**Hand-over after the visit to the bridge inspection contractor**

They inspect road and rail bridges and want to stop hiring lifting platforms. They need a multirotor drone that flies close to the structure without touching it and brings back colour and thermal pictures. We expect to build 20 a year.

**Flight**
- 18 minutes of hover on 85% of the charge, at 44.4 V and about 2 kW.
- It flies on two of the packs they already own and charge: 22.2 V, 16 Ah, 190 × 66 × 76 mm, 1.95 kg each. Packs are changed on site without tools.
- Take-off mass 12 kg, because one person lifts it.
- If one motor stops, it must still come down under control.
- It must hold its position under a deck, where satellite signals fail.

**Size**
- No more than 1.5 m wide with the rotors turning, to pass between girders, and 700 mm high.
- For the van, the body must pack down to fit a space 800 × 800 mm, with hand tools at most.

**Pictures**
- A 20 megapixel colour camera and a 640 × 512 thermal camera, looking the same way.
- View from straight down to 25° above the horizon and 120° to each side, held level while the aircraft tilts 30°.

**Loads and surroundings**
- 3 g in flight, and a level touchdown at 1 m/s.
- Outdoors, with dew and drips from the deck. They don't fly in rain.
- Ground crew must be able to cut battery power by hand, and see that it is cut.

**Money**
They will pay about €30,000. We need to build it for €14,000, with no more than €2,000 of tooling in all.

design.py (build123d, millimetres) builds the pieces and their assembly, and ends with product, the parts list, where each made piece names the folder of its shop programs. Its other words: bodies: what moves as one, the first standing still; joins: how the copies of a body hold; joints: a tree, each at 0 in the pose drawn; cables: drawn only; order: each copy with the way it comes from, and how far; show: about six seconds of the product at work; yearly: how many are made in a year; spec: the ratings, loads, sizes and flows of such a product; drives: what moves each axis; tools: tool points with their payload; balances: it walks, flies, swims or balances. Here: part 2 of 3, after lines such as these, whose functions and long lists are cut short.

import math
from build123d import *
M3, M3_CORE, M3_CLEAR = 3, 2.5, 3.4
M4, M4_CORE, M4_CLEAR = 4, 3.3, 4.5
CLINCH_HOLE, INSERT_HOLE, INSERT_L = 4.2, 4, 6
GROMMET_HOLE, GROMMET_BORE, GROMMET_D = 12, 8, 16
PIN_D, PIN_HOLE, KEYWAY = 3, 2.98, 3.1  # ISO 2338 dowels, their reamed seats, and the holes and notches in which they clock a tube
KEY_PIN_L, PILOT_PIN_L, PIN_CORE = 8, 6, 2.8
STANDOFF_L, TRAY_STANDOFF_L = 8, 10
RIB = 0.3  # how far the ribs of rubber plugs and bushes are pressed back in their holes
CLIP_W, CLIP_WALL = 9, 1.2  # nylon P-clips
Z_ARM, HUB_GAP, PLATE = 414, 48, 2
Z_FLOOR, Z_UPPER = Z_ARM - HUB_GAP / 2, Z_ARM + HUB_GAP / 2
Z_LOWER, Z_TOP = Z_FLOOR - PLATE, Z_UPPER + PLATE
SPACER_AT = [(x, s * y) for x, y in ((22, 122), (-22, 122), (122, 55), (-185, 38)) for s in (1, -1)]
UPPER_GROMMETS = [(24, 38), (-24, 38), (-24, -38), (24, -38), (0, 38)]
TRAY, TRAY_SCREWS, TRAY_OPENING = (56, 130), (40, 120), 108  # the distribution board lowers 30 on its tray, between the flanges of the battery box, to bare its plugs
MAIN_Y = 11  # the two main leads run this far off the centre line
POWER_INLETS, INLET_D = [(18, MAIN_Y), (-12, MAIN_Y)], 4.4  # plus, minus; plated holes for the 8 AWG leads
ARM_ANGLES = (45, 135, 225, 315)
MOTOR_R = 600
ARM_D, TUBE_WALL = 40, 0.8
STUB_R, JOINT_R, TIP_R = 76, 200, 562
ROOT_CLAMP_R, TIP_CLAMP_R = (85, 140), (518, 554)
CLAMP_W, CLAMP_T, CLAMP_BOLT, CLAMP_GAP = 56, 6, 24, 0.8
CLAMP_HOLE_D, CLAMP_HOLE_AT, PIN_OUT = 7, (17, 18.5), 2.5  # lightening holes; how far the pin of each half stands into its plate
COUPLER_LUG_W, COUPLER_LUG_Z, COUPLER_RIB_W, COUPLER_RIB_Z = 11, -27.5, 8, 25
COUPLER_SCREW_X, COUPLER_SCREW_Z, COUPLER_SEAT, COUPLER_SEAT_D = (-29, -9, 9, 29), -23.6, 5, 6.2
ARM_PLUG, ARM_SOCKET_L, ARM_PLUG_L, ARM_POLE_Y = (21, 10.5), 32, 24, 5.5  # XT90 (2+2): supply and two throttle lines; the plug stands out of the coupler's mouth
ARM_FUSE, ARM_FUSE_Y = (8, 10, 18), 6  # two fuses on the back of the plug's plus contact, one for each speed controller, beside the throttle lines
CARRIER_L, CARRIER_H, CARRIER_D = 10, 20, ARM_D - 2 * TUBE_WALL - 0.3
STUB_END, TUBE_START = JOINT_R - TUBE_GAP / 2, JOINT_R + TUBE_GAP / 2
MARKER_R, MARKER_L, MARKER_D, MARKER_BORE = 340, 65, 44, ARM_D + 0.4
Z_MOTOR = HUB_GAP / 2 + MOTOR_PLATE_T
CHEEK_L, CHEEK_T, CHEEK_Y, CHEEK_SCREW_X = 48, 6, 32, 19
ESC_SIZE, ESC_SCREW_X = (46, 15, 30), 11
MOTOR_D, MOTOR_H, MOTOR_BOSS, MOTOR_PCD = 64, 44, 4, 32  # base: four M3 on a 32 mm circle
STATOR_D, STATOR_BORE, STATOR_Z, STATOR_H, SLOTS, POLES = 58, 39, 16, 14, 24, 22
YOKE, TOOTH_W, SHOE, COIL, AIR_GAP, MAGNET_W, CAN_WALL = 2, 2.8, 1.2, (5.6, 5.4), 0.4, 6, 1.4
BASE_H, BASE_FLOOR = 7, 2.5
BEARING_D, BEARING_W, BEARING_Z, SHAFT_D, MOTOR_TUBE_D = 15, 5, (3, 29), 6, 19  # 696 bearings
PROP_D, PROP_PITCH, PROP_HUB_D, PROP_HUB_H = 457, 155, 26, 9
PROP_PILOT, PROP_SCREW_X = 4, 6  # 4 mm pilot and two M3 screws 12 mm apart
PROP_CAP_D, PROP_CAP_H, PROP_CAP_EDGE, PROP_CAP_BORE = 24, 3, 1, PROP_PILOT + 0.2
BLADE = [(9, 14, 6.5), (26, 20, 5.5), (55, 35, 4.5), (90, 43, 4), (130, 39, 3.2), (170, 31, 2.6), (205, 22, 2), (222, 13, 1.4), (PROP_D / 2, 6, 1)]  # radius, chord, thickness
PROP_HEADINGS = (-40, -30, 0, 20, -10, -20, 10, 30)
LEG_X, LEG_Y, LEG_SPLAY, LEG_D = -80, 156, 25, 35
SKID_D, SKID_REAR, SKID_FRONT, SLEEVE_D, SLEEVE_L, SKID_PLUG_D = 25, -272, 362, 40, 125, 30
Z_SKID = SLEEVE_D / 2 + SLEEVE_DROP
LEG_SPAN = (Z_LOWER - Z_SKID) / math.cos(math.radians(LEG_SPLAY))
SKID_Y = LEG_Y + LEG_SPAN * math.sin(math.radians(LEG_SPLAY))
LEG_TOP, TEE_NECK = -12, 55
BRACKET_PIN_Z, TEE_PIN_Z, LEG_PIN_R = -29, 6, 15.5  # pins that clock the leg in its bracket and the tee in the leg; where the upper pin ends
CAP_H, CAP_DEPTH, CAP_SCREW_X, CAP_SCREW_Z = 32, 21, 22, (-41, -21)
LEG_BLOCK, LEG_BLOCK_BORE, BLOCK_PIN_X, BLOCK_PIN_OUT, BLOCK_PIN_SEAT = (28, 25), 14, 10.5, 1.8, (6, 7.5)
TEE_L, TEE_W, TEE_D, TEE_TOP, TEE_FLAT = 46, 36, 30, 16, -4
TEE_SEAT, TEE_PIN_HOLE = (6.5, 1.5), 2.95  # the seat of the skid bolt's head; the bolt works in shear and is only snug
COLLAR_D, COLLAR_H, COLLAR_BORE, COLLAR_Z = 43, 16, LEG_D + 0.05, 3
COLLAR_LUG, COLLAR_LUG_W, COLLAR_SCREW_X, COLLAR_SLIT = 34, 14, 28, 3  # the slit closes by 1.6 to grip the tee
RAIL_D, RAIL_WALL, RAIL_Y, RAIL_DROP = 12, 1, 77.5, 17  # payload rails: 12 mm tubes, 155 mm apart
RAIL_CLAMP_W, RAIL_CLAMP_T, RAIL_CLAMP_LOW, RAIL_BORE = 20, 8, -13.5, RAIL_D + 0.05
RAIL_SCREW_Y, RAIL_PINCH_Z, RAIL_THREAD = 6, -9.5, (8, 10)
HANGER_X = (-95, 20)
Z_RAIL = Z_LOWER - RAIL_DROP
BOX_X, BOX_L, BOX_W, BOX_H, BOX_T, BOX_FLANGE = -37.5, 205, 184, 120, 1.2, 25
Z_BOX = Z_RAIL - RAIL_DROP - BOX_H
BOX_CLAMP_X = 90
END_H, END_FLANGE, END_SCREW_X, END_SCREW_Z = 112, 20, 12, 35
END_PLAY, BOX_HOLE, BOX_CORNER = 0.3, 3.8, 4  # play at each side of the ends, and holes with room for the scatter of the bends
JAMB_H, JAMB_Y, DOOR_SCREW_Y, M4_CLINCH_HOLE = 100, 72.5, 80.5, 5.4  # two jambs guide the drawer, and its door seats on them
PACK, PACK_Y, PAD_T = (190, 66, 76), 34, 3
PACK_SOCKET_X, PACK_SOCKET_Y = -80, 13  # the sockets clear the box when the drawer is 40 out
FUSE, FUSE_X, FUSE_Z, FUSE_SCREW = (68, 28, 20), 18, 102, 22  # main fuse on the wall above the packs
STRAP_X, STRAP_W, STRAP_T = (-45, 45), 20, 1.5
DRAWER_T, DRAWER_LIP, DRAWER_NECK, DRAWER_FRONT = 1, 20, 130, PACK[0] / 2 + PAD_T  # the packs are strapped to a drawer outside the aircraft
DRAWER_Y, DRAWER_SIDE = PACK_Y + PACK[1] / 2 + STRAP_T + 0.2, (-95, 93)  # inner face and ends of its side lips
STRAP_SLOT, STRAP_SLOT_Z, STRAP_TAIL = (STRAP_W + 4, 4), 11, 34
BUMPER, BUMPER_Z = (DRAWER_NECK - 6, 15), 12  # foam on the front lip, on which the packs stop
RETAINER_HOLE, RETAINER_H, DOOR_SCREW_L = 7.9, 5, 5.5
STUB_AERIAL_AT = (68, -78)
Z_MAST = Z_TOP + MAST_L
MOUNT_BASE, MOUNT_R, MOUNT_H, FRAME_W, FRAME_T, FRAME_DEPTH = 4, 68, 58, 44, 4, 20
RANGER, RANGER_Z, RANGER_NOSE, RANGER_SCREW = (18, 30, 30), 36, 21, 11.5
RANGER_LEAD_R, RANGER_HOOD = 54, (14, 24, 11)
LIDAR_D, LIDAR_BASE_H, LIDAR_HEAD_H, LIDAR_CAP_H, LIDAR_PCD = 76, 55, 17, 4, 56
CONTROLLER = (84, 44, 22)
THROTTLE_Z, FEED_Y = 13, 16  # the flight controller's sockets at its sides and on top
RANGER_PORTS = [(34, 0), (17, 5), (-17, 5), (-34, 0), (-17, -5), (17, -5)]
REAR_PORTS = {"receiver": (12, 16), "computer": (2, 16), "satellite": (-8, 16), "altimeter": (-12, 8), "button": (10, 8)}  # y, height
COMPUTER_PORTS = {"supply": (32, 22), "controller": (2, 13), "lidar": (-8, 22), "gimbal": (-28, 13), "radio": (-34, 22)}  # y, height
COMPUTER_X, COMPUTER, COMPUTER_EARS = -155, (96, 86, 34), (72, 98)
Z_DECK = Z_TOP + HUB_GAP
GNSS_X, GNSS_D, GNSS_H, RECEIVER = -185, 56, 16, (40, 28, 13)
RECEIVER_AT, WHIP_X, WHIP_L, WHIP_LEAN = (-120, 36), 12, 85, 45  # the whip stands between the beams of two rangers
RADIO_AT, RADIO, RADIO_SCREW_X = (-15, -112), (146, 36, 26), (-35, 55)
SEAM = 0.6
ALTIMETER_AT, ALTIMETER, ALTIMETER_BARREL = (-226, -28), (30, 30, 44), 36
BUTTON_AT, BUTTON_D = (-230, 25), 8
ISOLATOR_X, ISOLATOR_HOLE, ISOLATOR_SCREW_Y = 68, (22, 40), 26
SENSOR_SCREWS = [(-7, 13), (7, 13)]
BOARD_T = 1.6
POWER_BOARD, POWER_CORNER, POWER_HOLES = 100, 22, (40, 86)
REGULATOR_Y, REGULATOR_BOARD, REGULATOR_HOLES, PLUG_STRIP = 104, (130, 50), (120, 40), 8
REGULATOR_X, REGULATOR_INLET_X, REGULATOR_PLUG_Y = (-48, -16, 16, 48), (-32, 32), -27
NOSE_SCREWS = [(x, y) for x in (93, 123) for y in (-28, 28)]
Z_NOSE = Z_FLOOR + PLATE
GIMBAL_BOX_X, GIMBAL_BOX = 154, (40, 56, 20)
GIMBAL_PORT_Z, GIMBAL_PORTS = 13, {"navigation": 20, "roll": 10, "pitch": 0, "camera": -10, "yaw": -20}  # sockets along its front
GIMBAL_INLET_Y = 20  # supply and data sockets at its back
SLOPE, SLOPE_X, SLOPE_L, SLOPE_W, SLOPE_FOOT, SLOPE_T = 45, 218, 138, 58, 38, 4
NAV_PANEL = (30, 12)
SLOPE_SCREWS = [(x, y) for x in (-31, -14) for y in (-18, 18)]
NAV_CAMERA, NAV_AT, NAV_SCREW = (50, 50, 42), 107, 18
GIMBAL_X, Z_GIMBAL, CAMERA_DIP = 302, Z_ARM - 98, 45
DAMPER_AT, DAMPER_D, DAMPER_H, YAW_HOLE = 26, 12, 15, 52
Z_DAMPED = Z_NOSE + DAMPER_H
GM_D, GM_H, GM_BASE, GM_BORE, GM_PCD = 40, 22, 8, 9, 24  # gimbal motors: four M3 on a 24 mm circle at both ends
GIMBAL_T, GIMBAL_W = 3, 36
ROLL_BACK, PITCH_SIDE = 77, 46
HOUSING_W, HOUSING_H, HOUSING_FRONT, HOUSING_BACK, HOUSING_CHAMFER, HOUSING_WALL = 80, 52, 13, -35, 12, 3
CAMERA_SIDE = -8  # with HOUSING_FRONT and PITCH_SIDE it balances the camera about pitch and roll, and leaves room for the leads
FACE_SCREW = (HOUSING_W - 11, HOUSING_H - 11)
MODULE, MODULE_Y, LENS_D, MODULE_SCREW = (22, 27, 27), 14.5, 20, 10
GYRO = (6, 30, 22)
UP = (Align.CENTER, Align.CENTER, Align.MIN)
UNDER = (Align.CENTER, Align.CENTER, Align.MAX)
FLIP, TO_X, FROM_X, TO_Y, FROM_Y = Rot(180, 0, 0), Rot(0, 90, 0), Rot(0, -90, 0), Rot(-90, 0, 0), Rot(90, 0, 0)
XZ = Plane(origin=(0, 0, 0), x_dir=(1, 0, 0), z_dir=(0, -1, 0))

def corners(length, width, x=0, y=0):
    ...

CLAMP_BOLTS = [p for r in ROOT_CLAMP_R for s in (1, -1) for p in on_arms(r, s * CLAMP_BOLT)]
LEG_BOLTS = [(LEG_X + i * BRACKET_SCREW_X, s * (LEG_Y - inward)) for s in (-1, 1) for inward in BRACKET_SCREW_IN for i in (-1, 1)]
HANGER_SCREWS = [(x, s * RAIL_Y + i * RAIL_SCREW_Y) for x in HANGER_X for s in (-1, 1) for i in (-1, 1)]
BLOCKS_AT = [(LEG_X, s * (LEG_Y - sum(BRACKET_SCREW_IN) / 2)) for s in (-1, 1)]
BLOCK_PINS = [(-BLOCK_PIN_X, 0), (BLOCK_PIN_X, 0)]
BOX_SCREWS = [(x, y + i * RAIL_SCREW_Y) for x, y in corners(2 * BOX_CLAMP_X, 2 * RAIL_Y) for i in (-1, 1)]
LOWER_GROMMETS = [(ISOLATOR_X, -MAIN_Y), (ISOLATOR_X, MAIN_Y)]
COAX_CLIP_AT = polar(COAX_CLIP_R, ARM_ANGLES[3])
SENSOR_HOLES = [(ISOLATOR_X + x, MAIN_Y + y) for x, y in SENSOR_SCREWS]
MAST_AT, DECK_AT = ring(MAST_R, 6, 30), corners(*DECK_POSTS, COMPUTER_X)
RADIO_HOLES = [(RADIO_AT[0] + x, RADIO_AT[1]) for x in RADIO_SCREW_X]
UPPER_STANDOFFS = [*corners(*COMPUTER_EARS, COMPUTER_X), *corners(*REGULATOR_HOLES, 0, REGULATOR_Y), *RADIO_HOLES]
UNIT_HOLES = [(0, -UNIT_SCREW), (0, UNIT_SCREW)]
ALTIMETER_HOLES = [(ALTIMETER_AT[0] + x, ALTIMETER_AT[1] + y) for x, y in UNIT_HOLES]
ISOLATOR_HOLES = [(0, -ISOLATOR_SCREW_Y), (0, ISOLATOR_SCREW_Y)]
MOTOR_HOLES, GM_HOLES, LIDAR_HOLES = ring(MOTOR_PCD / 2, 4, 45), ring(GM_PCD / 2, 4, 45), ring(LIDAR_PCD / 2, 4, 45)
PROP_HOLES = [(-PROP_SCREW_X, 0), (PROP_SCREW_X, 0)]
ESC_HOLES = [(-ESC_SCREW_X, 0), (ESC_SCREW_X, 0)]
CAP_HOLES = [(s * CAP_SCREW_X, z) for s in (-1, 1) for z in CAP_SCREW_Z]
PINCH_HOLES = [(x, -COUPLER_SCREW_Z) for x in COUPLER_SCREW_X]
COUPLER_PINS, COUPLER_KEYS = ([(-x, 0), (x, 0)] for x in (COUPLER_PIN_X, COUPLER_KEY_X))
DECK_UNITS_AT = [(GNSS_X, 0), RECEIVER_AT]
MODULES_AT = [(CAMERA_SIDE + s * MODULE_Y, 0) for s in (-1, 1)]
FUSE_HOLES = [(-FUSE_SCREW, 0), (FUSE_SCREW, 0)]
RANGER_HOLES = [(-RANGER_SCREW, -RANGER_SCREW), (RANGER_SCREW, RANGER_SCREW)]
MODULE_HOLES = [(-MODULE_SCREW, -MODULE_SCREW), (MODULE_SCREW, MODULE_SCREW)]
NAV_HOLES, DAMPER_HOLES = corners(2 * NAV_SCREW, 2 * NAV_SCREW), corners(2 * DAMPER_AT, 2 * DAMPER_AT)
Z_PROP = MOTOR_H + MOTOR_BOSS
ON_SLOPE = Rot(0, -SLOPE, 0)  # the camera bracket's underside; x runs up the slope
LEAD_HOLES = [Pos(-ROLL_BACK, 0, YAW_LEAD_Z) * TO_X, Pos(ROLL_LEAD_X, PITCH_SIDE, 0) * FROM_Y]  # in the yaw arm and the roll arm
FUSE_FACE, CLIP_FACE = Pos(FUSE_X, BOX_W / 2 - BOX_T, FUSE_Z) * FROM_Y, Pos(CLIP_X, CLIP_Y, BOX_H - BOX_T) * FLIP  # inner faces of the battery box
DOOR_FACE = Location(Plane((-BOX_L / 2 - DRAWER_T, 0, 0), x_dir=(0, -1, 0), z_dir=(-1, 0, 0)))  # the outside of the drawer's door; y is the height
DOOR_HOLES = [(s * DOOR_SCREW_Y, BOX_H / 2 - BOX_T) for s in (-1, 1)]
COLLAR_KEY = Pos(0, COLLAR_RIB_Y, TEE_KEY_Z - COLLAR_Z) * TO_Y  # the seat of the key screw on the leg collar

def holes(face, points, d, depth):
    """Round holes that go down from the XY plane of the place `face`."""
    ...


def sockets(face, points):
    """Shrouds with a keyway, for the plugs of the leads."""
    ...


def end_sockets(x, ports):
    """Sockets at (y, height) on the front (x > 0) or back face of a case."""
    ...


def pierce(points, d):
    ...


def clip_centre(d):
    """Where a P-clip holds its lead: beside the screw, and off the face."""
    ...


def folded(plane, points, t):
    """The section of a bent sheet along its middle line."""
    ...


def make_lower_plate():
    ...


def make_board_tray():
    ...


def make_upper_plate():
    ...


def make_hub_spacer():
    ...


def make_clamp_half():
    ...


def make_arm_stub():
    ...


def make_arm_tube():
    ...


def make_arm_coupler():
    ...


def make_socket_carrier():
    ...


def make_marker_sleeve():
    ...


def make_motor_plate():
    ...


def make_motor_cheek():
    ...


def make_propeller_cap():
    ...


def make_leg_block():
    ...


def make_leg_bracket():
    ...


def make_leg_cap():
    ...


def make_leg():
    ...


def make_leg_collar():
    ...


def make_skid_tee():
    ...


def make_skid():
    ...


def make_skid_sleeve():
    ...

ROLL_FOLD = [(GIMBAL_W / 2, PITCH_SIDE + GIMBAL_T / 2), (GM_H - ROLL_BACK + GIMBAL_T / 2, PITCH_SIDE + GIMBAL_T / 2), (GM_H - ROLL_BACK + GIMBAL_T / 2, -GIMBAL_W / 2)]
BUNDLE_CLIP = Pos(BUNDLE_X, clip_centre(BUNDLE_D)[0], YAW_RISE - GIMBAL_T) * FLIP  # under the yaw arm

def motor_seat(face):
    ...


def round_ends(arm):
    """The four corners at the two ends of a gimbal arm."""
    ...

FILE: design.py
def make_roll_arm():
    with BuildPart() as arm:
        extrude(folded(Plane.XY, ROLL_FOLD, GIMBAL_T), amount=GIMBAL_W / 2, both=True)
        fillet(round_ends(arm), 14)
        motor_seat(Pos(GM_H - ROLL_BACK, 0, 0) * FROM_X)
        motor_seat(Pos(0, PITCH_SIDE, 0) * FROM_Y)
        holes(LEAD_HOLES[1], [(0, 0)], GROMMET_HOLE, GIMBAL_T)
    return arm.part


def make_camera_housing():
    side, front = Pos(0, HOUSING_W / 2, 0) * TO_Y, Location(Plane.YZ.offset(HOUSING_FRONT))
    with BuildPart() as housing:
        with BuildSketch(Plane.YZ.offset(HOUSING_BACK)):
            RectangleRounded(HOUSING_W, HOUSING_H, 3)
        extrude(amount=HOUSING_FRONT - HOUSING_BACK)
        with BuildSketch(XZ):
            with Locations((HOUSING_BACK, -HOUSING_H / 2), (HOUSING_BACK, HOUSING_H / 2)):
                RegularPolygon(HOUSING_CHAMFER, 4)
        extrude(amount=HOUSING_W, both=True, mode=Mode.SUBTRACT)
        with BuildSketch(XZ) as room:
            with Locations((HOUSING_BACK + HOUSING_WALL, 0)):
                Rectangle(HOUSING_FRONT - HOUSING_BACK, HOUSING_H - 2 * HOUSING_WALL, align=(Align.MIN, Align.CENTER))
            chamfer(room.vertices().group_by(Axis.X)[0], HOUSING_CHAMFER - 2)
        extrude(amount=HOUSING_W / 2 - HOUSING_WALL, both=True, mode=Mode.SUBTRACT)
        with BuildSketch(Plane(front)):  # corner ribs for the inserts
            with Locations(*corners(*FACE_SCREW)):
                Rectangle(9, 9)
        extrude(amount=HOUSING_BACK + HOUSING_CHAMFER - HOUSING_FRONT)
        with BuildSketch(Plane(front * Pos(0, 0, HOUSING_BACK + HOUSING_CHAMFER - HOUSING_FRONT))):
            with Locations(*corners(FACE_SCREW[0], FACE_SCREW[1] - 4)):
                Rectangle(9, 5)
        extrude(amount=-4)
        holes(front, corners(*FACE_SCREW), INSERT_HOLE, INSERT_L + 2)
        holes(side, GM_HOLES, M3_CLEAR, HOUSING_WALL)
        holes(side, [(0, 0)], GM_BORE, HOUSING_WALL)
        holes(Pos(0, -HOUSING_W / 2, 0) * FROM_Y, GM_HOLES, 6.4, HOUSING_WALL)  # driver holes, which also vent the cameras
    return housing.part


def make_camera_face():
    with BuildPart() as face:
        with BuildSketch():
            RectangleRounded(HOUSING_W, HOUSING_H, 3)
            pierce(corners(*FACE_SCREW) + [(middle + x, y) for middle, _ in MODULES_AT for x, y in MODULE_HOLES], M3_CLEAR)
            pierce(MODULES_AT, LENS_D + 0.4)
        extrude(amount=PLATE)
    return face.part


# ---- Bought units

def make_motor_base():
    with BuildPart() as base:
        Cylinder(MOTOR_D / 2 - 1, BASE_H, align=UP)
        chamfer(base.edges().sort_by(Axis.Z)[0], 1.5)
        holes(Pos(0, 0, BASE_H), [(0, 0)], MOTOR_D - 5, BASE_H - BASE_FLOOR)
        with BuildSketch():
            with PolarLocations(22, 4):
                SlotOverall(20, 10, rotation=90)
        extrude(amount=BASE_FLOOR, mode=Mode.SUBTRACT)
        with Locations(*MOTOR_HOLES):
            Cylinder(M3, BASE_H, align=UP)
        Cylinder(MOTOR_TUBE_D / 2, BEARING_Z[1] + BEARING_W, align=UP)
        with BuildSketch(Plane.XY.offset(STATOR_Z)):  # the spoked carrier of the stator
            Circle(STATOR_BORE / 2)
            Circle(STATOR_BORE / 2 - 1, mode=Mode.SUBTRACT)
            with PolarLocations(0, 3):
                Rectangle(1.5, STATOR_BORE - 1)
        extrude(amount=STATOR_H)
        with Locations((MOTOR_D / 2 - 1, 0, 0)):  # outlet of the three phase leads
            Box(8, 12, BASE_H, align=UP)
        holes(Pos(0, 0, MOTOR_H), [(0, 0)], BEARING_D - 3, MOTOR_H)
        holes(FLIP, [(0, 0)], BEARING_D, BEARING_Z[0] + BEARING_W)
        holes(Pos(0, 0, BEARING_Z[1] + BEARING_W), [(0, 0)], BEARING_D, BEARING_W)
        holes(FLIP, MOTOR_HOLES, M3, BASE_H)
    return base.part


def make_motor_stator():
    with BuildPart() as stator:
        with BuildSketch(Plane.XY.offset(STATOR_Z)):
            Circle(STATOR_D / 2)
            Circle(STATOR_D / 2 - SHOE, mode=Mode.SUBTRACT)
            with PolarLocations(STATOR_D / 2, SLOTS, 180 / SLOTS):
                Rectangle(4 * SHOE, 1.6, mode=Mode.SUBTRACT)
            Circle(STATOR_BORE / 2 + YOKE)
            with PolarLocations(STATOR_BORE / 2, SLOTS):
                Rectangle((STATOR_D - STATOR_BORE - SHOE) / 2, TOOTH_W, align=(Align.MIN, Align.CENTER))
            Circle(STATOR_BORE / 2, mode=Mode.SUBTRACT)
        extrude(amount=STATOR_H)
    return stator.part


def make_motor_winding():
    middle = (STATOR_BORE / 2 + YOKE + STATOR_D / 2 - SHOE) / 2
    with BuildPart() as winding:
        with Locations((0, 0, STATOR_Z + STATOR_H / 2)), PolarLocations(middle, SLOTS):
            Box(*COIL, STATOR_H + 4)
        with BuildSketch(Plane.XY.offset(STATOR_Z - 3)):  # the links from coil to coil
            Circle(middle + 1)
            Circle(middle - 1, mode=Mode.SUBTRACT)
        extrude(amount=1.5)
        with Locations((0, 0, STATOR_Z + STATOR_H / 2)), PolarLocations(middle, SLOTS):
            Box(COIL[0] + 1, TOOTH_W, STATOR_H, mode=Mode.SUBTRACT)
    return winding.part


def make_motor_bearing():
    with BuildPart() as bearing:
        Cylinder(BEARING_D / 2, BEARING_W, align=UP)
        Cylinder(SHAFT_D / 2, BEARING_W, align=UP, mode=Mode.SUBTRACT)
    return bearing.part


def make_motor_bell():
    r, crown = MOTOR_D / 2, BEARING_Z[1] + BEARING_W + 2
    with BuildPart() as bell:
        with BuildSketch(XZ):
            Polygon((SHAFT_D / 2, crown), (PROP_SCREW_X + M3, crown), (PROP_SCREW_X + M3 + 1, MOTOR_H - 2), (r - 5, MOTOR_H - 2), (r - CAN_WALL, MOTOR_H - 6), (r - CAN_WALL, BASE_H + 1), (r, BASE_H + 1),
                    (r, MOTOR_H - 5), (r - 5, MOTOR_H), (PROP_HUB_D / 2 + 2, MOTOR_H), (PROP_HUB_D / 2, Z_PROP), (SHAFT_D / 2, Z_PROP), align=None)
        revolve(axis=Axis.Z)
        with BuildSketch(Plane.XY.offset(STATOR_Z)):  # magnets
            with PolarLocations(STATOR_D / 2 + AIR_GAP, POLES):
                Rectangle(r - CAN_WALL - AIR_GAP - STATOR_D / 2 + 0.1, MAGNET_W, align=(Align.MIN, Align.CENTER))
        extrude(amount=STATOR_H)
        with BuildSketch(Plane.XY.offset(MOTOR_H)):  # cooling windows between the spokes
            with PolarLocations(20.5, 6, 30):
                SlotOverall(14, 7, rotation=90)
        extrude(amount=-4, mode=Mode.SUBTRACT)
        holes(Pos(0, 0, Z_PROP), PROP_HOLES, M3, 10)
    return bell.part


def make_motor_shaft():
    r, top = SHAFT_D / 2, BEARING_Z[1] + BEARING_W
    with BuildPart() as shaft:
        with BuildSketch(XZ):
            Polygon((0, 0.5), (r + 1.4, 0.5), (r + 1.4, BEARING_Z[0] - 0.05), (r - 0.02, BEARING_Z[0] - 0.05), (r - 0.02, top + 0.05), (r + 1.4, top + 0.05), (r + 1.4, top + 2), (r, top + 2), (r, Z_PROP),
                    (PROP_PILOT / 2, Z_PROP), (PROP_PILOT / 2, Z_PROP + PROP_HUB_H + 2), (PROP_PILOT / 2 - 0.5, Z_PROP + PROP_HUB_H + 2.5), (0, Z_PROP + PROP_HUB_H + 2.5), align=None)
        revolve(axis=Axis.Z)
    return shaft.part


def make_ccw_propeller():
    foil = [(-0.6, 0.04), (-0.25, 0.42), (0.1, 0.6), (0.32, 0.4), (0.4, 0), (0.32, -0.32), (0.1, -0.4), (-0.25, -0.28), (-0.6, -0.12)]  # shares of chord and thickness
    with BuildPart() as blade:
        for r, chord, thick in BLADE:
            twist = min(math.degrees(math.atan(PROP_PITCH / (2 * math.pi * r))), 0.7 * r)
            with BuildSketch(Plane.YZ.offset(r).rotated((twist, 0, 0))):
                with BuildLine():
                    skin = Spline(*[(u * chord, v * thick) for u, v in foil])
                    Line(skin @ 1, skin @ 0)
                make_face()
        loft()
    with BuildPart() as propeller:
        Cylinder(PROP_HUB_D / 2, PROP_HUB_H)
        with PolarLocations(0, 2):
            add(blade.part)
        holes(Pos(0, 0, PROP_HUB_H / 2), [(0, 0)], PROP_PILOT + 0.1, PROP_HUB_H)
        holes(Pos(0, 0, PROP_HUB_H / 2), PROP_HOLES, M3 + 0.2, PROP_HUB_H)
    return propeller.part


def make_cw_propeller():
    with BuildPart() as propeller:
        add(make_ccw_propeller())
        mirror(about=Plane.XZ, mode=Mode.REPLACE)
    return propeller.part


def case(size, radius, points=(), depth=7):
    """A unit's case on z = 0, with tapped holes in its underside."""
    with BuildPart() as box:
        with BuildSketch():
            RectangleRounded(*size[:2], radius)
        extrude(amount=size[2])
        chamfer(box.edges().group_by(Axis.Z)[-1], min(radius / 2, 1.5))
        if points:
            holes(FLIP, [(x, -y) for x, y in points], M3, depth)
    return box.part


def make_speed_controller():
    return case((ESC_SIZE[0], ESC_SIZE[2], ESC_SIZE[1]), 2, ESC_HOLES)


def make_flight_controller():
    length, width, height = CONTROLLER
    with BuildPart() as controller:
        add(case(CONTROLLER, 5))
        sockets(Pos(0, 0, height), [*RANGER_PORTS, *((x, FEED_Y) for x in REGULATOR_X[1:3])])
        end_sockets(-length / 2, REAR_PORTS.values())
        for side in (0, 180):
            sockets(Rot(0, 0, side) * Pos(0, -width / 2, THROTTLE_Z) * FROM_Y, [(x, 0) for x, _ in UPPER_GROMMETS[:2]])
        sockets(Pos(0, width / 2, THROTTLE_Z) * TO_Y, [(0, 0)])  # current sensor
    return controller.part


def make_gimbal_controller():
    with BuildPart() as controller:
        add(case(GIMBAL_BOX, 3, UNIT_HOLES))
        end_sockets(GIMBAL_BOX[0] / 2, [(y, GIMBAL_PORT_Z) for y in GIMBAL_PORTS.values()])
        end_sockets(-GIMBAL_BOX[0] / 2, [(s * GIMBAL_INLET_Y, GIMBAL_PORT_Z) for s in (-1, 1)])
    return controller.part


def make_rate_gyro():
    return case((GYRO[1], GYRO[2], GYRO[0]), 2)


def make_computer():
    with BuildPart() as computer:
        add(case(COMPUTER, 5))
        with BuildSketch():
            with Locations(*corners(COMPUTER_EARS[0], COMPUTER_EARS[1] - 4)):
                RectangleRounded(12, 14, 3)
            pierce(corners(*COMPUTER_EARS), M3_CLEAR)
        extrude(amount=PLATE)
        with Locations((0, 0, COMPUTER[2])), GridLocations(0, 8, 1, 9):
            Box(COMPUTER[0], 5, 8, align=UNDER, mode=Mode.SUBTRACT)
        end_sockets(COMPUTER[0] / 2, COMPUTER_PORTS.values())
    return computer.part


def make_satellite_receiver():
    with BuildPart() as puck:
        Cylinder(GNSS_D / 2, GNSS_H, align=UP)
        fillet(puck.edges().sort_by(Axis.Z)[-1], 7)
        holes(FLIP, UNIT_HOLES, M3, 7)
    return puck.part


def make_radio_receiver():
    with BuildPart() as receiver:
        add(case(RECEIVER, 3, UNIT_HOLES))
        with Locations(Pos(WHIP_X, 0, RECEIVER[2] + 1)):
            Sphere(4.5)
            with Locations(Rot(0, -WHIP_LEAN, 0)):
                Cylinder(2, WHIP_L, align=UP)
    return receiver.part


def make_data_radio():
    with BuildPart() as radio:
        Box(*RADIO, align=UP)
        fillet(radio.edges(), 10)
        with BuildSketch(Plane.XY.offset((RADIO[2] - SEAM) / 2)):  # the seam between its two shells
            Rectangle(RADIO[0] + 2, RADIO[1] + 2)
            RectangleRounded(RADIO[0] - 2 * SEAM, RADIO[1] - 2 * SEAM, 10 - SEAM, mode=Mode.SUBTRACT)
        extrude(amount=SEAM, mode=Mode.SUBTRACT)
        points = [(x, 0) for x in RADIO_SCREW_X]
        holes(Pos(0, 0, RADIO[2]), points, M3_CLEAR, RADIO[2])
        holes(Pos(0, 0, RADIO[2]), points, 6.5, RADIO[2] - PLATE)
    return radio.part


def make_stub_aerial():
    with BuildPart() as aerial:
        Cylinder(3, 9, align=UP)
        Cylinder(5, 22, align=UNDER)
        with Locations((0, 0, -22)):
            Sphere(5.5)
            with Locations(Rot(0, 18, 0)):
                Cone(3.5, 4.5, 58, align=UNDER)
    return aerial.part


def make_altimeter():
    with BuildPart() as altimeter:
        add(case(ALTIMETER, 4, UNIT_HOLES))
        with Locations((0, 0, ALTIMETER[2])):
            Cylinder(13, ALTIMETER_BARREL, align=UP)
        holes(Pos(0, 0, ALTIMETER[2] + ALTIMETER_BARREL), [(0, 0)], 22, 3)
    return altimeter.part


def make_navigation_camera():
    with BuildPart() as camera:
        add(case(NAV_CAMERA, 4, NAV_HOLES))
        with Locations((0, 0, NAV_CAMERA[2])):
            Cylinder(17, 6, align=UP)
        holes(Pos(0, 0, NAV_CAMERA[2] + 6), [(0, 0)], 28, 2)
        with BuildSketch(XZ.offset(-NAV_CAMERA[1] / 2)):  # cover of the service ports
            with Locations((4, NAV_CAMERA[2] / 2 - 5)):
                RectangleRounded(*NAV_PANEL, 2)
        extrude(amount=-1)
    return camera.part


def lens_module(size, lens, reach, points):
    """A sensor that lies behind z = 0 and looks along +z."""
    with BuildPart() as module:
        Box(size[1], size[2], size[0], align=UNDER)
        Cylinder(lens / 2, reach, align=UP)
        holes(Pos(0, 0, reach), [(0, 0)], lens - 4, 1.5)
        holes(Pos(), points, M3, 7)
    return module.part


def make_ranger():
    with BuildPart() as ranger:
        add(lens_module(RANGER, RANGER_NOSE, FRAME_T + 2, RANGER_HOLES))
        with Locations((0, RANGER[2] / 2, -RANGER[0] / 2)):  # the hood over its electronics
            Box(RANGER_HOOD[1], RANGER_HOOD[2], RANGER_HOOD[0], align=(Align.CENTER, Align.MIN, Align.CENTER))
        chamfer(ranger.edges().group_by(Axis.Y)[-1], 2)
    return ranger.part


def make_colour_camera():
    return lens_module(MODULE, LENS_D, 22, MODULE_HOLES)


def make_thermal_camera():
    return lens_module(MODULE, LENS_D, 14, MODULE_HOLES)


def make_lidar_base():
    with BuildPart() as base:
        Cylinder(LIDAR_D / 2, LIDAR_BASE_H, align=UP)
        holes(Pos(0, 0, LIDAR_BASE_H), [(0, 0)], 20.1, 12)
        holes(FLIP, LIDAR_HOLES, M3, 7)
    return base.part


def make_lidar_head():
    with BuildPart() as head:
        with Locations((0, 0, 1)):
            Cylinder(LIDAR_D / 2 - 1, LIDAR_HEAD_H, align=UP)
            Cylinder(10, 13, align=UNDER)
        holes(Location(Plane.YZ.offset(LIDAR_D / 2)), [(y, 1 + LIDAR_HEAD_H / 2) for y in (-8, 8)], 11, 5)
    return head.part


def make_lidar_cap():
    with BuildPart() as cap:
        Cylinder(LIDAR_D / 2 - 1, LIDAR_CAP_H, align=UP)
        chamfer(cap.edges().sort_by(Axis.Z)[-1], 2)
    return cap.part


def make_gimbal_stator():
    with BuildPart() as stator:
        Cylinder(GM_D / 2, GM_BASE, align=UP)
        Cylinder(GM_D / 2 - 3, GM_H - 7, align=UP)
        with Locations((GM_D / 2, 0, GM_BASE / 2)):  # socket of the motor and encoder lead
            Box(8, 10, 6)
        holes(FLIP, [(0, 0)], GM_BORE + 3.1, GM_H)
        holes(FLIP, GM_HOLES, M3, 7)
    return stator.part


def make_gimbal_rotor():
    with BuildPart() as rotor:
        with BuildSketch(XZ):
            Polygon((GM_BORE / 2, 1), (GM_BORE / 2 + 1.5, 1), (GM_BORE / 2 + 1.5, GM_H - 6.95), (GM_D / 2 - 2.6, GM_H - 6.95), (GM_D / 2 - 2.6, GM_BASE + 0.5), (GM_D / 2, GM_BASE + 0.5),
                    (GM_D / 2, GM_H - 1), (GM_D / 2 - 1, GM_H), (GM_BORE / 2, GM_H), align=None)
        revolve(axis=Axis.Z)
        holes(Pos(0, 0, GM_H), GM_HOLES, M3, 6.5)
    return rotor.part


def make_damper():
    with BuildPart() as damper:
        Cylinder(DAMPER_D / 2, DAMPER_H, align=UP)
        with Locations((0, 0, DAMPER_H / 2)):
            Torus(DAMPER_D / 2 + 3.5, 5, mode=Mode.SUBTRACT)
        for end in (FLIP, Pos(0, 0, DAMPER_H)):
            holes(end, [(0, 0)], M3, 5)
    return damper.part


def make_battery():
    with BuildPart() as pack:
        Box(*PACK, align=UP)
        fillet(pack.edges(), 4)
        with Locations(*[(PACK_SOCKET_X, s * PACK_SOCKET_Y, PACK[2]) for s in (1, -1)]):  # AS150 sockets, plus and minus
            Cylinder(6, 10, align=UP)
    return pack.part


def make_battery_strap():
    """Over the packs, out through the drawer's lips, and back on itself."""
    inner, outer = PACK_Y + (PACK[1] + STRAP_T) / 2, DRAWER_Y + DRAWER_T + STRAP_T / 2
    low, top = STRAP_SLOT_Z + (STRAP_SLOT[1] - STRAP_T) / 2, DRAWER_T + PAD_T + PACK[2] + STRAP_T / 2
    half = [(outer, STRAP_TAIL), (outer, low), (inner, low), (inner, top)]
    with BuildPart() as strap:
        with BuildSketch(Plane.YZ):
            with BuildLine():
                FilletPolyline(*half, *[(-y, z) for y, z in reversed(half)], radius=STRAP_T / 2 + 0.1)
            trace(line_width=STRAP_T)
        extrude(amount=STRAP_W / 2, both=True)
    return strap.part


def make_door_screw():
    with BuildPart() as screw:
        with Locations((0, 0, RETAINER_H)):
            Cylinder(M4 / 2, RETAINER_H + DOOR_SCREW_L, align=UNDER)
            Cylinder(6.5, 7, align=UP)
        chamfer(screw.edges().sort_by(Axis.Z)[-1], 1)
    return screw.part


def make_door_screw_retainer():
    return make_bush(RETAINER_HOLE, 0.05 - DRAWER_T, RETAINER_H, 10.5, M4 + 1.2)  # the screw floats 0.6 to each side


def plug_body(length):
    """Two cut corners let it go in one way only."""
    with BuildSketch() as section:
        Rectangle(*ARM_PLUG)
        chamfer(section.vertices().group_by(Axis.X)[-1], 2.5)
    extrude(section.sketch, amount=length)


def make_arm_socket():
    with BuildPart() as socket:
        plug_body(ARM_SOCKET_L)
        holes(Pos(0, 0, ARM_SOCKET_L), [(-ARM_POLE_Y, 0), (ARM_POLE_Y, 0)], 4.5, 11)
    return socket.part


def make_arm_plug():
    with BuildPart() as plug:
        plug_body(ARM_PLUG_L)
        with Locations((-ARM_POLE_Y, 0), (ARM_POLE_Y, 0)):
            Cylinder(4.5 / 2, 10, align=UNDER)
    return plug.part


def make_arm_fuse():
    return case(ARM_FUSE, 1.5)


def make_main_fuse():
    return case(FUSE, 4, FUSE_HOLES, 9)


def make_clip(d):
    beside, off = clip_centre(d)
    with BuildPart() as clip:
        with BuildSketch(Plane.YZ):
            with Locations((-CLIP_W / 2, 0)):
                Rectangle(beside + CLIP_W / 2, 2 * CLIP_WALL, align=Align.MIN)
            with Locations((beside, off)):
                Circle(off)
                Circle(d / 2, mode=Mode.SUBTRACT)
        extrude(amount=CLIP_W / 2, both=True)
        holes(Pos(0, 0, 2 * CLIP_WALL), [(0, 0)], M3_CLEAR, 2 * CLIP_WALL)
    return clip.part


def make_isolator_socket():
    with BuildPart() as socket:
        add(case((ISOLATOR_HOLE[0] + 4, 2 * ISOLATOR_SCREW_Y + 10, 8), 4, ISOLATOR_HOLES))
        with BuildSketch():
            RectangleRounded(ISOLATOR_HOLE[0] - 0.6, ISOLATOR_HOLE[1] - 0.6, 2)
        extrude(amount=-16)
        holes(Pos(0, 0, 8), [(0, -MAIN_Y), (0, MAIN_Y)], 7, 16)
    return socket.part


def make_isolator_key():
    with BuildPart() as key:
        add(case((16, 36, 16), 5))
        with Locations((0, -MAIN_Y), (0, MAIN_Y)):
            Cylinder(3.5, 14, align=UNDER)
    return key.part


def make_current_sensor():
    with BuildPart() as sensor:
        with Locations((0, 3.5)):
            Box(24, 28, 14, align=UP)
        holes(Pos(0, 0, 14), [(0, 0)], 9, 14)
        holes(FLIP, [(0, 0)], GROMMET_D + 1, 2)
        holes(FLIP, [(x, -y) for x, y in SENSOR_SCREWS], M3, 7)
    return sensor.part


def make_arming_button():
    with BuildPart() as button:
        Cylinder(6, 2, align=UP)
        Cylinder(3.5, 5, align=UP)
        Cylinder(BUTTON_D / 2, 12, align=UNDER)
        Box(6, 0.6, 17, align=UNDER)
    return button.part


def make_grommet():
    with BuildPart() as grommet:
        with Locations((0, 0, PLATE / 2)):
            Cylinder(GROMMET_D / 2, PLATE + 3)
            Cylinder(GROMMET_D / 2, PLATE, mode=Mode.SUBTRACT)
            Cylinder(GROMMET_HOLE / 2, PLATE)
            Cylinder(GROMMET_BORE / 2, PLATE + 3, mode=Mode.SUBTRACT)
    return grommet.part


def make_cable_bush(hole, depth):
    """A rubber bush that is pushed into a hole from above z = 0."""
    with BuildPart() as bush:
        Cylinder(hole / 2 + 1, 1, align=UP)
        Cylinder(hole / 2, depth, align=UNDER)
        with Locations((0, 0, -1.5)):
            Cylinder(hole / 2 + RIB, 0.8)
        holes(Pos(0, 0, 1), [(0, 0)], hole - 2.4, depth + 1)
    return bush.part


def make_skid_plug():
    with BuildPart() as plug:
        Cylinder(SKID_PLUG_D / 2, 8, align=UP)
        fillet(plug.edges().sort_by(Axis.Z)[-1], 7)
        Cylinder(SKID_D / 2 - TUBE_WALL, 14, align=UNDER)
        with Locations((0, 0, -4), (0, 0, -8), (0, 0, -12)):
            Cylinder(SKID_D / 2 - TUBE_WALL + RIB, 1)
    return plug.part


# ---- Standard parts

def make_cap_screw(d, length):  # ISO 4762
    head, key = {M3: (5.5, 2.5), M4: (7, 3)}[d]
    with BuildPart() as screw:
        Cylinder(head / 2, d, align=UP)
        Cylinder(d / 2, length, align=UNDER)
        with BuildSketch(Plane.XY.offset(d)):
            RegularPolygon(key / 2, 6, major_radius=False)
        extrude(amount=-0.55 * d, mode=Mode.SUBTRACT)
    return screw.part


def make_button_screw(length):  # ISO 7380 M3
    with BuildPart() as screw:
        with BuildSketch(XZ):
            with BuildLine():
                Polyline((1.3, 1.65), (0, 1.65), (0, -length), (M3 / 2, -length), (M3 / 2, 0), (2.85, 0), (2.85, 0.25))
                RadiusArc((2.85, 0.25), (1.3, 1.65), -3.2)
            make_face()
        revolve(axis=Axis.Z)
        with BuildSketch(Plane.XY.offset(1.65)):
            RegularPolygon(1, 6, major_radius=False)
        extrude(amount=-1.1, mode=Mode.SUBTRACT)
    return screw.part


def make_thumb_screw(d, length):  # DIN 464
    with BuildPart() as screw:
        Cylinder(d / 2, length, align=UNDER)
        Cylinder(d, 2 * d, align=UP)
        with Locations((0, 0, 1.7 * d)):
            Cylinder(2 * d, 0.8 * d, align=UP)
    return screw.part


def make_nut(d, flats, height, collar=0):  # ISO 10511 with a collar, ISO 4035 without
    with BuildPart() as nut:
        with BuildSketch():
            RegularPolygon(flats / 2, 6, major_radius=False)
        extrude(amount=height)
        Cylinder(flats / 2 - 0.2, height + collar, align=UP)
        Cylinder(d / 2, height + collar, align=UP, mode=Mode.SUBTRACT)
    return nut.part


def make_pin(length):  # ISO 2338
    with BuildPart() as pin:
        Cylinder(PIN_D / 2, length, align=UP)
        chamfer(pin.edges().filter_by(GeomType.CIRCLE), 0.3)
    return pin.part


def make_bush(d, z0, z1, head=0, bore=M3):  # clinch nuts, standoffs and inserts
    with BuildPart() as bush:
        with Locations((0, 0, z0)):
            Cylinder(d / 2, z1 - z0, align=UP)
        if head:
            Cylinder(head / 2, z1, align=UP)
        holes(Pos(0, 0, z1), [(0, 0)], bore, z1 - z0)
    return bush.part


# ---- Places

def at(frames, points=((0, 0),), z=0, turn=Rot()):
    """One place for each point on each frame."""
    return [frame * Pos(x, y, z) * turn for frame in (frames if isinstance(frames, list) else [frames]) for x, y in points]


HUB = Pos()
ARMS = [Pos(0, 0, Z_ARM) * Rot(0, 0, a) for a in ARM_ANGLES]
SIDES = [arm * side for arm in ARMS for side in (Rot(), FLIP)]  # the upper and the lower side of each arm
TIPS = [side * Pos(MOTOR_R, 0, 0) for side in SIDES]
MOTORS = at(TIPS, z=Z_MOTOR)
ROTORS = [motor * Rot(0, 0, (heading - ARM_ANGLES[n // 2]) * (-1) ** n) for n, (motor, heading) in enumerate(zip(MOTORS, PROP_HEADINGS))]
SPINS = [(-1) ** (n // 2 + n) for n in range(len(ROTORS))]  # +1: anticlockwise from above
PROPS = [rotor * Pos(0, 0, Z_PROP + PROP_HUB_H / 2) * (FLIP if n % 2 else Rot()) for n, rotor in enumerate(ROTORS)]
CHEEKS = at(TIPS, [(0, CHEEK_Y)])
COUPLERS = [arm * Pos(JOINT_R, 0, 0) * Rot(0, 0, 180 * (k % 2 == 0)) for k, arm in enumerate(ARMS)]
LEGS = [Pos(LEG_X, 0, Z_LOWER) * Rot(0, 0, a) * Pos(0, -LEG_Y, 0) * Rot(-LEG_SPLAY, 0, 0) for a in (0, 180)]
TEES = at(LEGS, z=-LEG_SPAN)
COLLARS = at(TEES, z=TEE_NECK + COLLAR_Z)
SKIDS = [Pos(LEG_X, s * SKID_Y, Z_SKID) * Rot(s * LEG_SPLAY, 0, 0) for s in (-1, 1)]
BOX = Pos(BOX_X, 0, Z_BOX)
BOX_REAR, BOX_FRONT = (BOX * Rot(0, 0, a) * Pos(-BOX_L / 2, 0, BOX_H / 2) for a in (0, 180))
JAMBS, DRAWER = [BOX_REAR, BOX_REAR * FLIP], BOX * Pos(0, 0, BOX_T)
END_SCREWS, JAMB_SCREWS = ([side * Pos(END_SCREW_X, BOX_W / 2, z) * TO_Y for side in (end, end * FLIP) for z in (-END_SCREW_Z, END_SCREW_Z)] for end in (BOX_FRONT, BOX_REAR))
BLOCKS = at(HUB, BLOCKS_AT, Z_FLOOR)
CARRIERS = [arm * Location(Plane.YZ.offset(STUB_END - CARRIER_L)) for arm in ARMS]
RAIL_CLAMPS = [Pos(x, s * RAIL_Y, Z_RAIL) * Rot(0, 0, 180 * (s > 0)) * Rot(0, turn, 0) for xs, turn in ((HANGER_X, 0), ((BOX_X - BOX_CLAMP_X, BOX_X + BOX_CLAMP_X), 180)) for x in xs for s in (-1, 1)]
CLIPS = [BOX * CLIP_FACE, Pos(*COAX_CLIP_AT, Z_LOWER) * Rot(0, 0, ARM_ANGLES[3]) * FLIP, Pos(GIMBAL_X, 0, Z_GIMBAL) * BUNDLE_CLIP]
MAST = Pos(0, 0, Z_MAST)
RANGERS = [MAST * Rot(0, 0, 60 * k) * Location(Plane.YZ.offset(MOUNT_R - FRAME_T)) * Pos(0, RANGER_Z) for k in range(6)]
LIDAR = MAST * Pos(0, 0, MOUNT_BASE)
Z_TRAY = Z_LOWER - PLATE
Z_POWER, Z_RAISED = Z_TRAY + TRAY_STANDOFF_L, Z_UPPER + STANDOFF_L
DECK_UNITS = at(HUB, DECK_UNITS_AT, Z_DECK + PLATE)
SLOPE_FOOTING = Pos(SLOPE_X, 0, Z_NOSE)
NAV = SLOPE_FOOTING * ON_SLOPE * Pos(NAV_AT, 0, 0)
GIMBAL, DAMPED = Pos(GIMBAL_X, 0, Z_GIMBAL), Pos(GIMBAL_X, 0, Z_DAMPED)

CAMERA = GIMBAL * Pos(0, PITCH_SIDE - GM_H - HOUSING_W / 2, 0) * Rot(0, CAMERA_DIP, 0)
FACE = CAMERA * Location(Plane.YZ.offset(HOUSING_FRONT))
MODULES = at(FACE, MODULES_AT)
STATORS = [DAMPED * Rot(0, 180, 0), GIMBAL * Pos(-ROLL_BACK, 0, 0) * TO_X * Rot(0, 0, 90), GIMBAL * Pos(0, PITCH_SIDE, 0) * FROM_Y * Rot(0, 0, 180)]
GM_ROTORS = [*STATORS[:2], CAMERA * Pos(0, HOUSING_W / 2 + GM_H, 0) * FROM_Y]

PLACES = {
    "Lower plate": at(HUB, z=Z_LOWER),
    "Upper plate": at(HUB, z=Z_UPPER),
    "Hub spacer": at(HUB, SPACER_AT, Z_FLOOR),
    "Spacer screw": at(HUB, SPACER_AT, Z_LOWER, FLIP) + at(HUB, SPACER_AT, Z_TOP),
    "Standoff": at(HUB, UPPER_STANDOFFS, Z_UPPER),
    "Grommet": at(HUB, LOWER_GROMMETS, Z_LOWER) + at(HUB, POWER_INLETS, Z_TRAY) + at(HUB, UPPER_GROMMETS, Z_UPPER),
    "Board tray": at(HUB, z=Z_TRAY),
    "Tray standoff": at(HUB, corners(*POWER_HOLES), Z_TRAY),
    "Tray screw": at(HUB, corners(*TRAY_SCREWS), Z_TRAY, FLIP),
    "Root clamp": at(SIDES, [(r, 0) for r in ROOT_CLAMP_R]),
    "Root key pin": at(SIDES[::2], [(r, 0) for r in ROOT_CLAMP_R], HUB_GAP / 2 + PIN_OUT, FLIP),
    "Root pilot pin": at(SIDES[1::2], [(r, 0) for r in ROOT_CLAMP_R], HUB_GAP / 2 + PIN_OUT, FLIP),
    "Root bolt": at(HUB, CLAMP_BOLTS, Z_TOP),
    "Root nut": at(HUB, CLAMP_BOLTS, Z_LOWER, FLIP),
    "Arm stub": at(ARMS, [(STUB_R, 0)]),
    "Arm bush": at(ARMS, [(STUB_R, 0)], turn=FROM_X) + at(ARMS, [(TIP_R, 0)], turn=TO_X),
    "Socket carrier": CARRIERS, "Arm socket": CARRIERS,
    "Arm plug": at(CARRIERS, z=ARM_SOCKET_L),
    "Arm fuse": at(CARRIERS, [(ARM_FUSE_Y, 0)], ARM_SOCKET_L + ARM_PLUG_L),
    "Arm coupler": COUPLERS,
    "Coupler screw": at([coupler * Pos(0, COUPLER_SEAT, 0) * TO_Y for coupler in COUPLERS], PINCH_HOLES),
    "Coupler pin": at(ARMS, [(JOINT_R + x, 0) for x, _ in COUPLER_PINS], COUPLER_RIB_Z, FLIP),
    "Key screw": at(ARMS, [(JOINT_R + x, 0) for x, _ in COUPLER_KEYS], COUPLER_RIB_Z),
    "Arm tube": at(ARMS, [(TUBE_START, 0)]),
    "Marker sleeve": at(ARMS[1::2], [(MARKER_R, 0)], turn=TO_X),
    "Tip clamp": at(SIDES, [(r, 0) for r in TIP_CLAMP_R]),
    "Tip key pin": at(SIDES[::2], [(r, 0) for r in TIP_CLAMP_R], HUB_GAP / 2 + PIN_OUT, FLIP),
    "Tip pilot pin": at(SIDES[1::2], [(r, 0) for r in TIP_CLAMP_R], HUB_GAP / 2 + PIN_OUT, FLIP),
    "Tip bolt": at(ARMS, [(r, s * CLAMP_BOLT) for r in TIP_CLAMP_R for s in (-1, 1)], Z_MOTOR),
    "Tip nut": at(ARMS, [(r, s * CLAMP_BOLT) for r in TIP_CLAMP_R for s in (-1, 1)], -Z_MOTOR, FLIP),
    "Motor plate": at(TIPS, z=HUB_GAP / 2),
    "Motor cheek": CHEEKS,
    "Cheek screw": at(TIPS, corners(2 * CHEEK_SCREW_X, 2 * CHEEK_Y), Z_MOTOR),
    "Speed controller": at(CHEEKS, [(0, -CHEEK_T / 2)], turn=FROM_Y),
    "Controller screw": at(CHEEKS, [(x, CHEEK_T / 2) for x, _ in ESC_HOLES], turn=TO_Y),
    "Motor base": MOTORS, "Motor stator": MOTORS, "Motor winding": MOTORS, "Motor bell": ROTORS, "Motor shaft": ROTORS,
    "Motor bearing": [motor * Pos(0, 0, z) for motor in MOTORS for z in BEARING_Z],
    "Motor screw": at(TIPS, MOTOR_HOLES, HUB_GAP / 2, FLIP),
    "CCW propeller": [prop for prop, spin in zip(PROPS, SPINS) if spin > 0],
    "CW propeller": [prop for prop, spin in zip(PROPS, SPINS) if spin < 0],
    "Propeller cap": at(ROTORS, z=Z_PROP + PROP_HUB_H),
    "Propeller screw": at(ROTORS, PROP_HOLES, Z_PROP + PROP_HUB_H + PROP_CAP_H),
    "Leg block": BLOCKS,
    "Block pin": at(BLOCKS, BLOCK_PINS, -BLOCK_PIN_OUT),
    "Bracket pin": at(LEGS, [(0, LEG_PIN_R)], BRACKET_PIN_Z, TO_Y),
    "Leg bracket": LEGS, "Leg cap": LEGS,
    "Bracket bolt": at(HUB, LEG_BOLTS, Z_TOP),
    "Cap screw": at([leg * Pos(0, -CAP_DEPTH, 0) * FROM_Y for leg in LEGS], CAP_HOLES),
    "Leg": at(TEES, z=TEE_NECK, turn=FROM_X * FLIP),
    "Leg collar": COLLARS,
    "Collar screw": at(COLLARS, [(COLLAR_SCREW_X, -COLLAR_LUG_W / 2)], COLLAR_H / 2, FROM_Y),
    "Collar key screw": [collar * COLLAR_KEY for collar in COLLARS],
    "Skid tee": TEES,
    "Skid": SKIDS,
    "Tee pin": at(TEES, [(0, LEG_D / 2 - 0.1)], TEE_NECK + TEE_PIN_Z, FROM_Y),
    "Skid bolt": at(TEES, [(0, TEE_W / 2 - TEE_SEAT[1])], turn=TO_Y),
    "Skid nut": at(TEES, [(0, -TEE_W / 2)], turn=FROM_Y),
    "Skid sleeve": at([Pos(skid.position) for skid in SKIDS], [(SKID_REAR, 0), (SKID_FRONT - SLEEVE_L, 0)]),
    "Skid plug": [skid * Pos(x, 0, 0) * turn for skid in SKIDS for x, turn in ((SKID_REAR, FROM_X), (SKID_FRONT, TO_X))],
    "Rail": at(HUB, [(BOX_X, -RAIL_Y), (BOX_X, RAIL_Y)], Z_RAIL),
    "Rail clamp": RAIL_CLAMPS,
    "Pinch screw": at(RAIL_CLAMPS, [(0, -RAIL_CLAMP_W / 2)], RAIL_PINCH_Z, FROM_Y),
    "Rail clamp screw": at(HUB, HANGER_SCREWS, Z_FLOOR) + at(BOX, BOX_SCREWS, BOX_H - BOX_T, FLIP),
    "Battery box": [BOX],
    "Box end": [BOX_FRONT], "Door jamb": JAMBS, "Battery drawer": [DRAWER],
    "Clinch nut": at(JAMB_SCREWS, z=-2 * BOX_T, turn=FLIP) + at(END_SCREWS, z=-2 * BOX_T - END_PLAY, turn=FLIP) + at(HUB, corners(*TRAY_SCREWS), Z_FLOOR),
    "Door nut": at(JAMBS, [(BOX_T, DOOR_SCREW_Y)], turn=TO_X),
    "Door screw": at(DRAWER * DOOR_FACE, DOOR_HOLES), "Door screw retainer": at(DRAWER * DOOR_FACE, DOOR_HOLES),
    "End screw": JAMB_SCREWS + END_SCREWS,
    "Battery pad": at(DRAWER, z=DRAWER_T),
    "Battery bumper": [DRAWER * Location(Plane.YZ.offset(PACK[0] / 2)) * Pos(0, BUMPER_Z)],
    "Battery": at(DRAWER, [(0, -PACK_Y), (0, PACK_Y)], DRAWER_T + PAD_T),
    "Battery strap": at(DRAWER, [(x, 0) for x in STRAP_X]),
    "Main fuse": [BOX * FUSE_FACE],
    "Fuse screw": at(BOX * FUSE_FACE, FUSE_HOLES, -BOX_T, FLIP),
    "Main lead clip": CLIPS[:1], "Coax clip": CLIPS[1:2], "Gimbal lead clip": CLIPS[2:],
    "Clip screw": at(CLIPS[0], z=-BOX_T, turn=FLIP) + at(CLIPS[1], z=-PLATE, turn=FLIP),
    "Gimbal clip screw": at(CLIPS[2], z=-GIMBAL_T, turn=FLIP),
    "Clip nut": at(CLIPS, z=2 * CLIP_WALL),
    "Stub aerial": at(BOX, [STUB_AERIAL_AT]),
    "Aerial nut": at(BOX, [STUB_AERIAL_AT], BOX_T),
    "Distribution board": at(HUB, z=Z_POWER),
    "Regulator board": at(HUB, [(0, REGULATOR_Y)], Z_RAISED),
    "Board screw": at(HUB, corners(*POWER_HOLES), Z_POWER + BOARD_T) + at(HUB, corners(*REGULATOR_HOLES, 0, REGULATOR_Y), Z_RAISED + BOARD_T),
    "Current sensor": at(HUB, [(ISOLATOR_X, MAIN_Y)], Z_FLOOR),
    "Sensor screw": at(HUB, SENSOR_HOLES, Z_LOWER, FLIP),
    "Isolator socket": at(HUB, [(ISOLATOR_X, 0)], Z_TOP),
    "Isolator key": at(HUB, [(ISOLATOR_X, 0)], Z_TOP + 8),
    "Isolator screw": at(Pos(ISOLATOR_X, 0, 0), ISOLATOR_HOLES, Z_UPPER, FLIP),
    "Arming button": at(HUB, [BUTTON_AT], Z_TOP),
    "Button nut": at(HUB, [BUTTON_AT], Z_UPPER, FLIP),
    "Controller pad": at(HUB, z=Z_TOP),
    "Flight controller": at(HUB, z=Z_TOP + PAD_T),
    "Computer": at(HUB, [(COMPUTER_X, 0)], Z_RAISED),
    "Computer screw": at(HUB, corners(*COMPUTER_EARS, COMPUTER_X), Z_RAISED + PLATE),
    "Data radio": at(HUB, [RADIO_AT], Z_RAISED),
    "Radio screw": at(HUB, RADIO_HOLES, Z_RAISED + PLATE),
    "Altimeter": at(HUB, [ALTIMETER_AT], Z_UPPER, FLIP),
    "Altimeter screw": at(HUB, ALTIMETER_HOLES, Z_TOP),
    "Deck post": at(HUB, DECK_AT, Z_TOP),
    "Avionics deck": at(HUB, [(COMPUTER_X, 0)], Z_DECK),
    "Post screw": at(HUB, DECK_AT + MAST_AT, Z_UPPER, FLIP) + at(HUB, DECK_AT, Z_DECK + PLATE),
    "Satellite receiver": DECK_UNITS[:1], "Radio receiver": DECK_UNITS[1:],
    "Receiver screw": at(DECK_UNITS, UNIT_HOLES, -PLATE, FLIP),
    "Mast post": at(HUB, MAST_AT, Z_TOP),
    "Sensor mount": [MAST],
    "Mount screw": at(LIDAR, MAST_AT),
    "Ranger": RANGERS,
    "Ranger screw": at(RANGERS, RANGER_HOLES, FRAME_T),
    "Lidar base": [LIDAR],
    "Lidar head": at(LIDAR, z=LIDAR_BASE_H),
    "Lidar cap": at(LIDAR, z=LIDAR_BASE_H + 1 + LIDAR_HEAD_H),
    "Lidar screw": at(MAST, LIDAR_HOLES, 0, FLIP),
    "Nose beam": at(HUB, z=Z_FLOOR),
    "Nose screw": at(HUB, NOSE_SCREWS, Z_NOSE),
    "Foot screw": at(SLOPE_FOOTING, SLOPE_SCREWS, SLOPE_T),
    "Nose nut": at(HUB, NOSE_SCREWS, Z_LOWER, FLIP) + at(SLOPE_FOOTING, SLOPE_SCREWS, -PLATE, FLIP),
    "Gimbal controller": at(HUB, [(GIMBAL_BOX_X, 0)], Z_NOSE),
    "Gimbal controller screw": at(Pos(GIMBAL_BOX_X, 0, 0), UNIT_HOLES, Z_FLOOR, FLIP),
    "Camera bracket": [SLOPE_FOOTING],
    "Navigation camera": [NAV * FLIP],
    "Navigation camera screw": at(NAV, NAV_HOLES, SLOPE_T),
    "Damper": at(DAMPED, DAMPER_HOLES, -DAMPER_H),
    "Damper screw": at(DAMPED, DAMPER_HOLES, -DAMPER_H - PLATE, FLIP) + at(DAMPED, DAMPER_HOLES, PLATE),
    "Damper plate": [DAMPED],
    "Gimbal stator": STATORS, "Gimbal rotor": GM_ROTORS,
    "Stator screw": at(STATORS[0], GM_HOLES, -PLATE, FLIP) + at(STATORS[1:], GM_HOLES, -GIMBAL_T, FLIP),
    "Rotor screw": at(GM_ROTORS[:2], GM_HOLES, GM_H + GIMBAL_T) + at(GM_ROTORS[2], GM_HOLES, GM_H + HOUSING_WALL),
    "Yaw arm": [GIMBAL], "Roll arm": [GIMBAL],
    "Gimbal bush": at(STATORS[0], z=-PLATE, turn=FLIP) + [place for rotor, stator, lead_hole in zip(GM_ROTORS, STATORS[1:], LEAD_HOLES) for place in (rotor * Pos(0, 0, GM_H + GIMBAL_T), stator * Pos(0, 0, -GIMBAL_T) * FLIP, GIMBAL * lead_hole)],
    "Camera housing": [CAMERA],
    "Insert": at(FACE, corners(*FACE_SCREW)),
    "Camera face": [FACE],
    "Face screw": at(FACE, corners(*FACE_SCREW), PLATE),
    "Colour camera": MODULES[:1], "Thermal camera": MODULES[1:],
    "Module screw": at(MODULES, MODULE_HOLES, PLATE),
    "Rate gyro": at(CAMERA * Location(Plane.YZ.offset(HOUSING_BACK + HOUSING_WALL)), [(CAMERA_SIDE, 0)]),
}


def copies(name, piece):
    return [place * piece for place in PLACES[name]]


if __name__ == "__main__":
    clamp_half, spacer, lock_nut = make_clamp_half(), make_hub_spacer(), make_nut(M3, 5.5, 2.4, 1.6)
    key_pin, pilot_pin = make_pin(KEY_PIN_L), make_pin(PILOT_PIN_L)
    m3x6, m3x8, m3x10, m3x12, m3x60 = *(make_button_screw(length) for length in (6, 8, 10, 12)), make_cap_screw(M3, 60)
    assembly = Compound(children=[
        *copies("Lower plate", make_lower_plate()),  # Lower plate
        *copies("Upper plate", make_upper_plate()),  # Upper plate
        *copies("Hub spacer", spacer),  # Hub spacer
        *copies("Spacer screw", m3x8),  # Spacer screw, thread lock
        *copies("Standoff", make_bush(CLINCH_HOLE, 0, STANDOFF_L)),  # Standoff
        *copies("Grommet", make_grommet()),  # Grommet
        *copies("Board tray", make_board_tray()),  # Board tray
        *copies("Tray standoff", make_bush(CLINCH_HOLE, 0, TRAY_STANDOFF_L)),  # Tray standoff
        *copies("Tray screw", m3x6),  # Tray screw, thread lock
        *copies("Root clamp", clamp_half),  # Root clamp
        *copies("Root key pin", key_pin),  # Root key pin
        *copies("Root pilot pin", pilot_pin),  # Root pilot pin
        *copies("Root bolt", m3x60),  # Root bolt
        *copies("Root nut", lock_nut),  # Root nut
        *copies("Arm stub", make_arm_stub()),  # Arm stub
        *copies("Arm bush", make_cable_bush(ARM_D - 2 * TUBE_WALL, 6)),  # Arm bush
        *copies("Socket carrier", make_socket_carrier()),  # Socket carrier
        *copies("Arm socket", make_arm_socket()),  # Arm socket
        *copies("Arm plug", make_arm_plug()),  # Arm plug
        *copies("Arm fuse", make_arm_fuse()),  # Arm fuse
        *copies("Arm coupler", make_arm_coupler()),  # Arm coupler
        *copies("Coupler screw", make_cap_screw(M3, 12)),  # Coupler screw, nylon patch
        *copies("Coupler pin", key_pin),  # Coupler pin
        *copies("Key screw", m3x8),  # Key screw, nylon patch
        *copies("Arm tube", make_arm_tube()),  # Arm tube
        *copies("Marker sleeve", make_marker_sleeve()),  # Marker sleeve
        *copies("Tip clamp", clamp_half),  # Tip clamp
        *copies("Tip key pin", key_pin),  # Tip key pin
        *copies("Tip pilot pin", pilot_pin),  # Tip pilot pin
        *copies("Tip bolt", m3x60),  # Tip bolt
        *copies("Tip nut", lock_nut),  # Tip nut
        *copies("Motor plate", make_motor_plate()),  # Motor plate
        *copies("Motor cheek", make_motor_cheek()),  # Motor cheek
        *copies("Cheek screw", m3x8),  # Cheek screw, thread lock
        *copies("Speed controller", make_speed_controller()),  # Speed controller
        *copies("Controller screw", m3x12),  # Controller screw, thread lock
        *copies("Motor base", make_motor_base()),  # Motor base
        *copies("Motor stator", make_motor_stator()),  # Motor stator
        *copies("Motor winding", make_motor_winding()),  # Motor winding
        *copies("Motor bell", make_motor_bell()),  # Motor bell
        *copies("Motor shaft", make_motor_shaft()),  # Motor shaft
        *copies("Motor bearing", make_motor_bearing()),  # Motor bearing
        *copies("Motor screw", m3x8),  # Motor screw, thread lock
        *copies("CCW propeller", make_ccw_propeller()),  # CCW propeller
        *copies("CW propeller", make_cw_propeller()),  # CW propeller
        *copies("Propeller cap", make_propeller_cap()),  # Propeller cap
        *copies("Propeller screw", make_cap_screw(M3, 20)),  # Propeller screw, thread lock
        *copies("Leg block", make_leg_block()),  # Leg block
        *copies("Block pin", pilot_pin),  # Block pin
        *copies("Leg bracket", make_leg_bracket()),  # Leg bracket
        *copies("Bracket pin", key_pin),  # Bracket pin
        *copies("Leg cap", make_leg_cap()),  # Leg cap
        *copies("Bracket bolt", make_cap_screw(M4, 60)),  # Bracket bolt, thread lock
        *copies("Cap screw", make_cap_screw(M4, 30)),  # Cap screw, thread lock
        *copies("Leg", make_leg()),  # Leg
        *copies("Leg collar", make_leg_collar()),  # Leg collar
        *copies("Collar screw", make_thumb_screw(M4, 16)),  # Collar screw, nylon patch
        *copies("Collar key screw", m3x12),  # Collar key screw, nylon patch
        *copies("Skid tee", make_skid_tee()),  # Skid tee
        *copies("Skid", make_skid()),  # Skid
        *copies("Tee pin", pilot_pin),  # Tee pin
        *copies("Skid bolt", make_cap_screw(M3, 40)),  # Skid bolt
        *copies("Skid nut", lock_nut),  # Skid nut
        *copies("Skid sleeve", make_skid_sleeve()),  # Skid sleeve
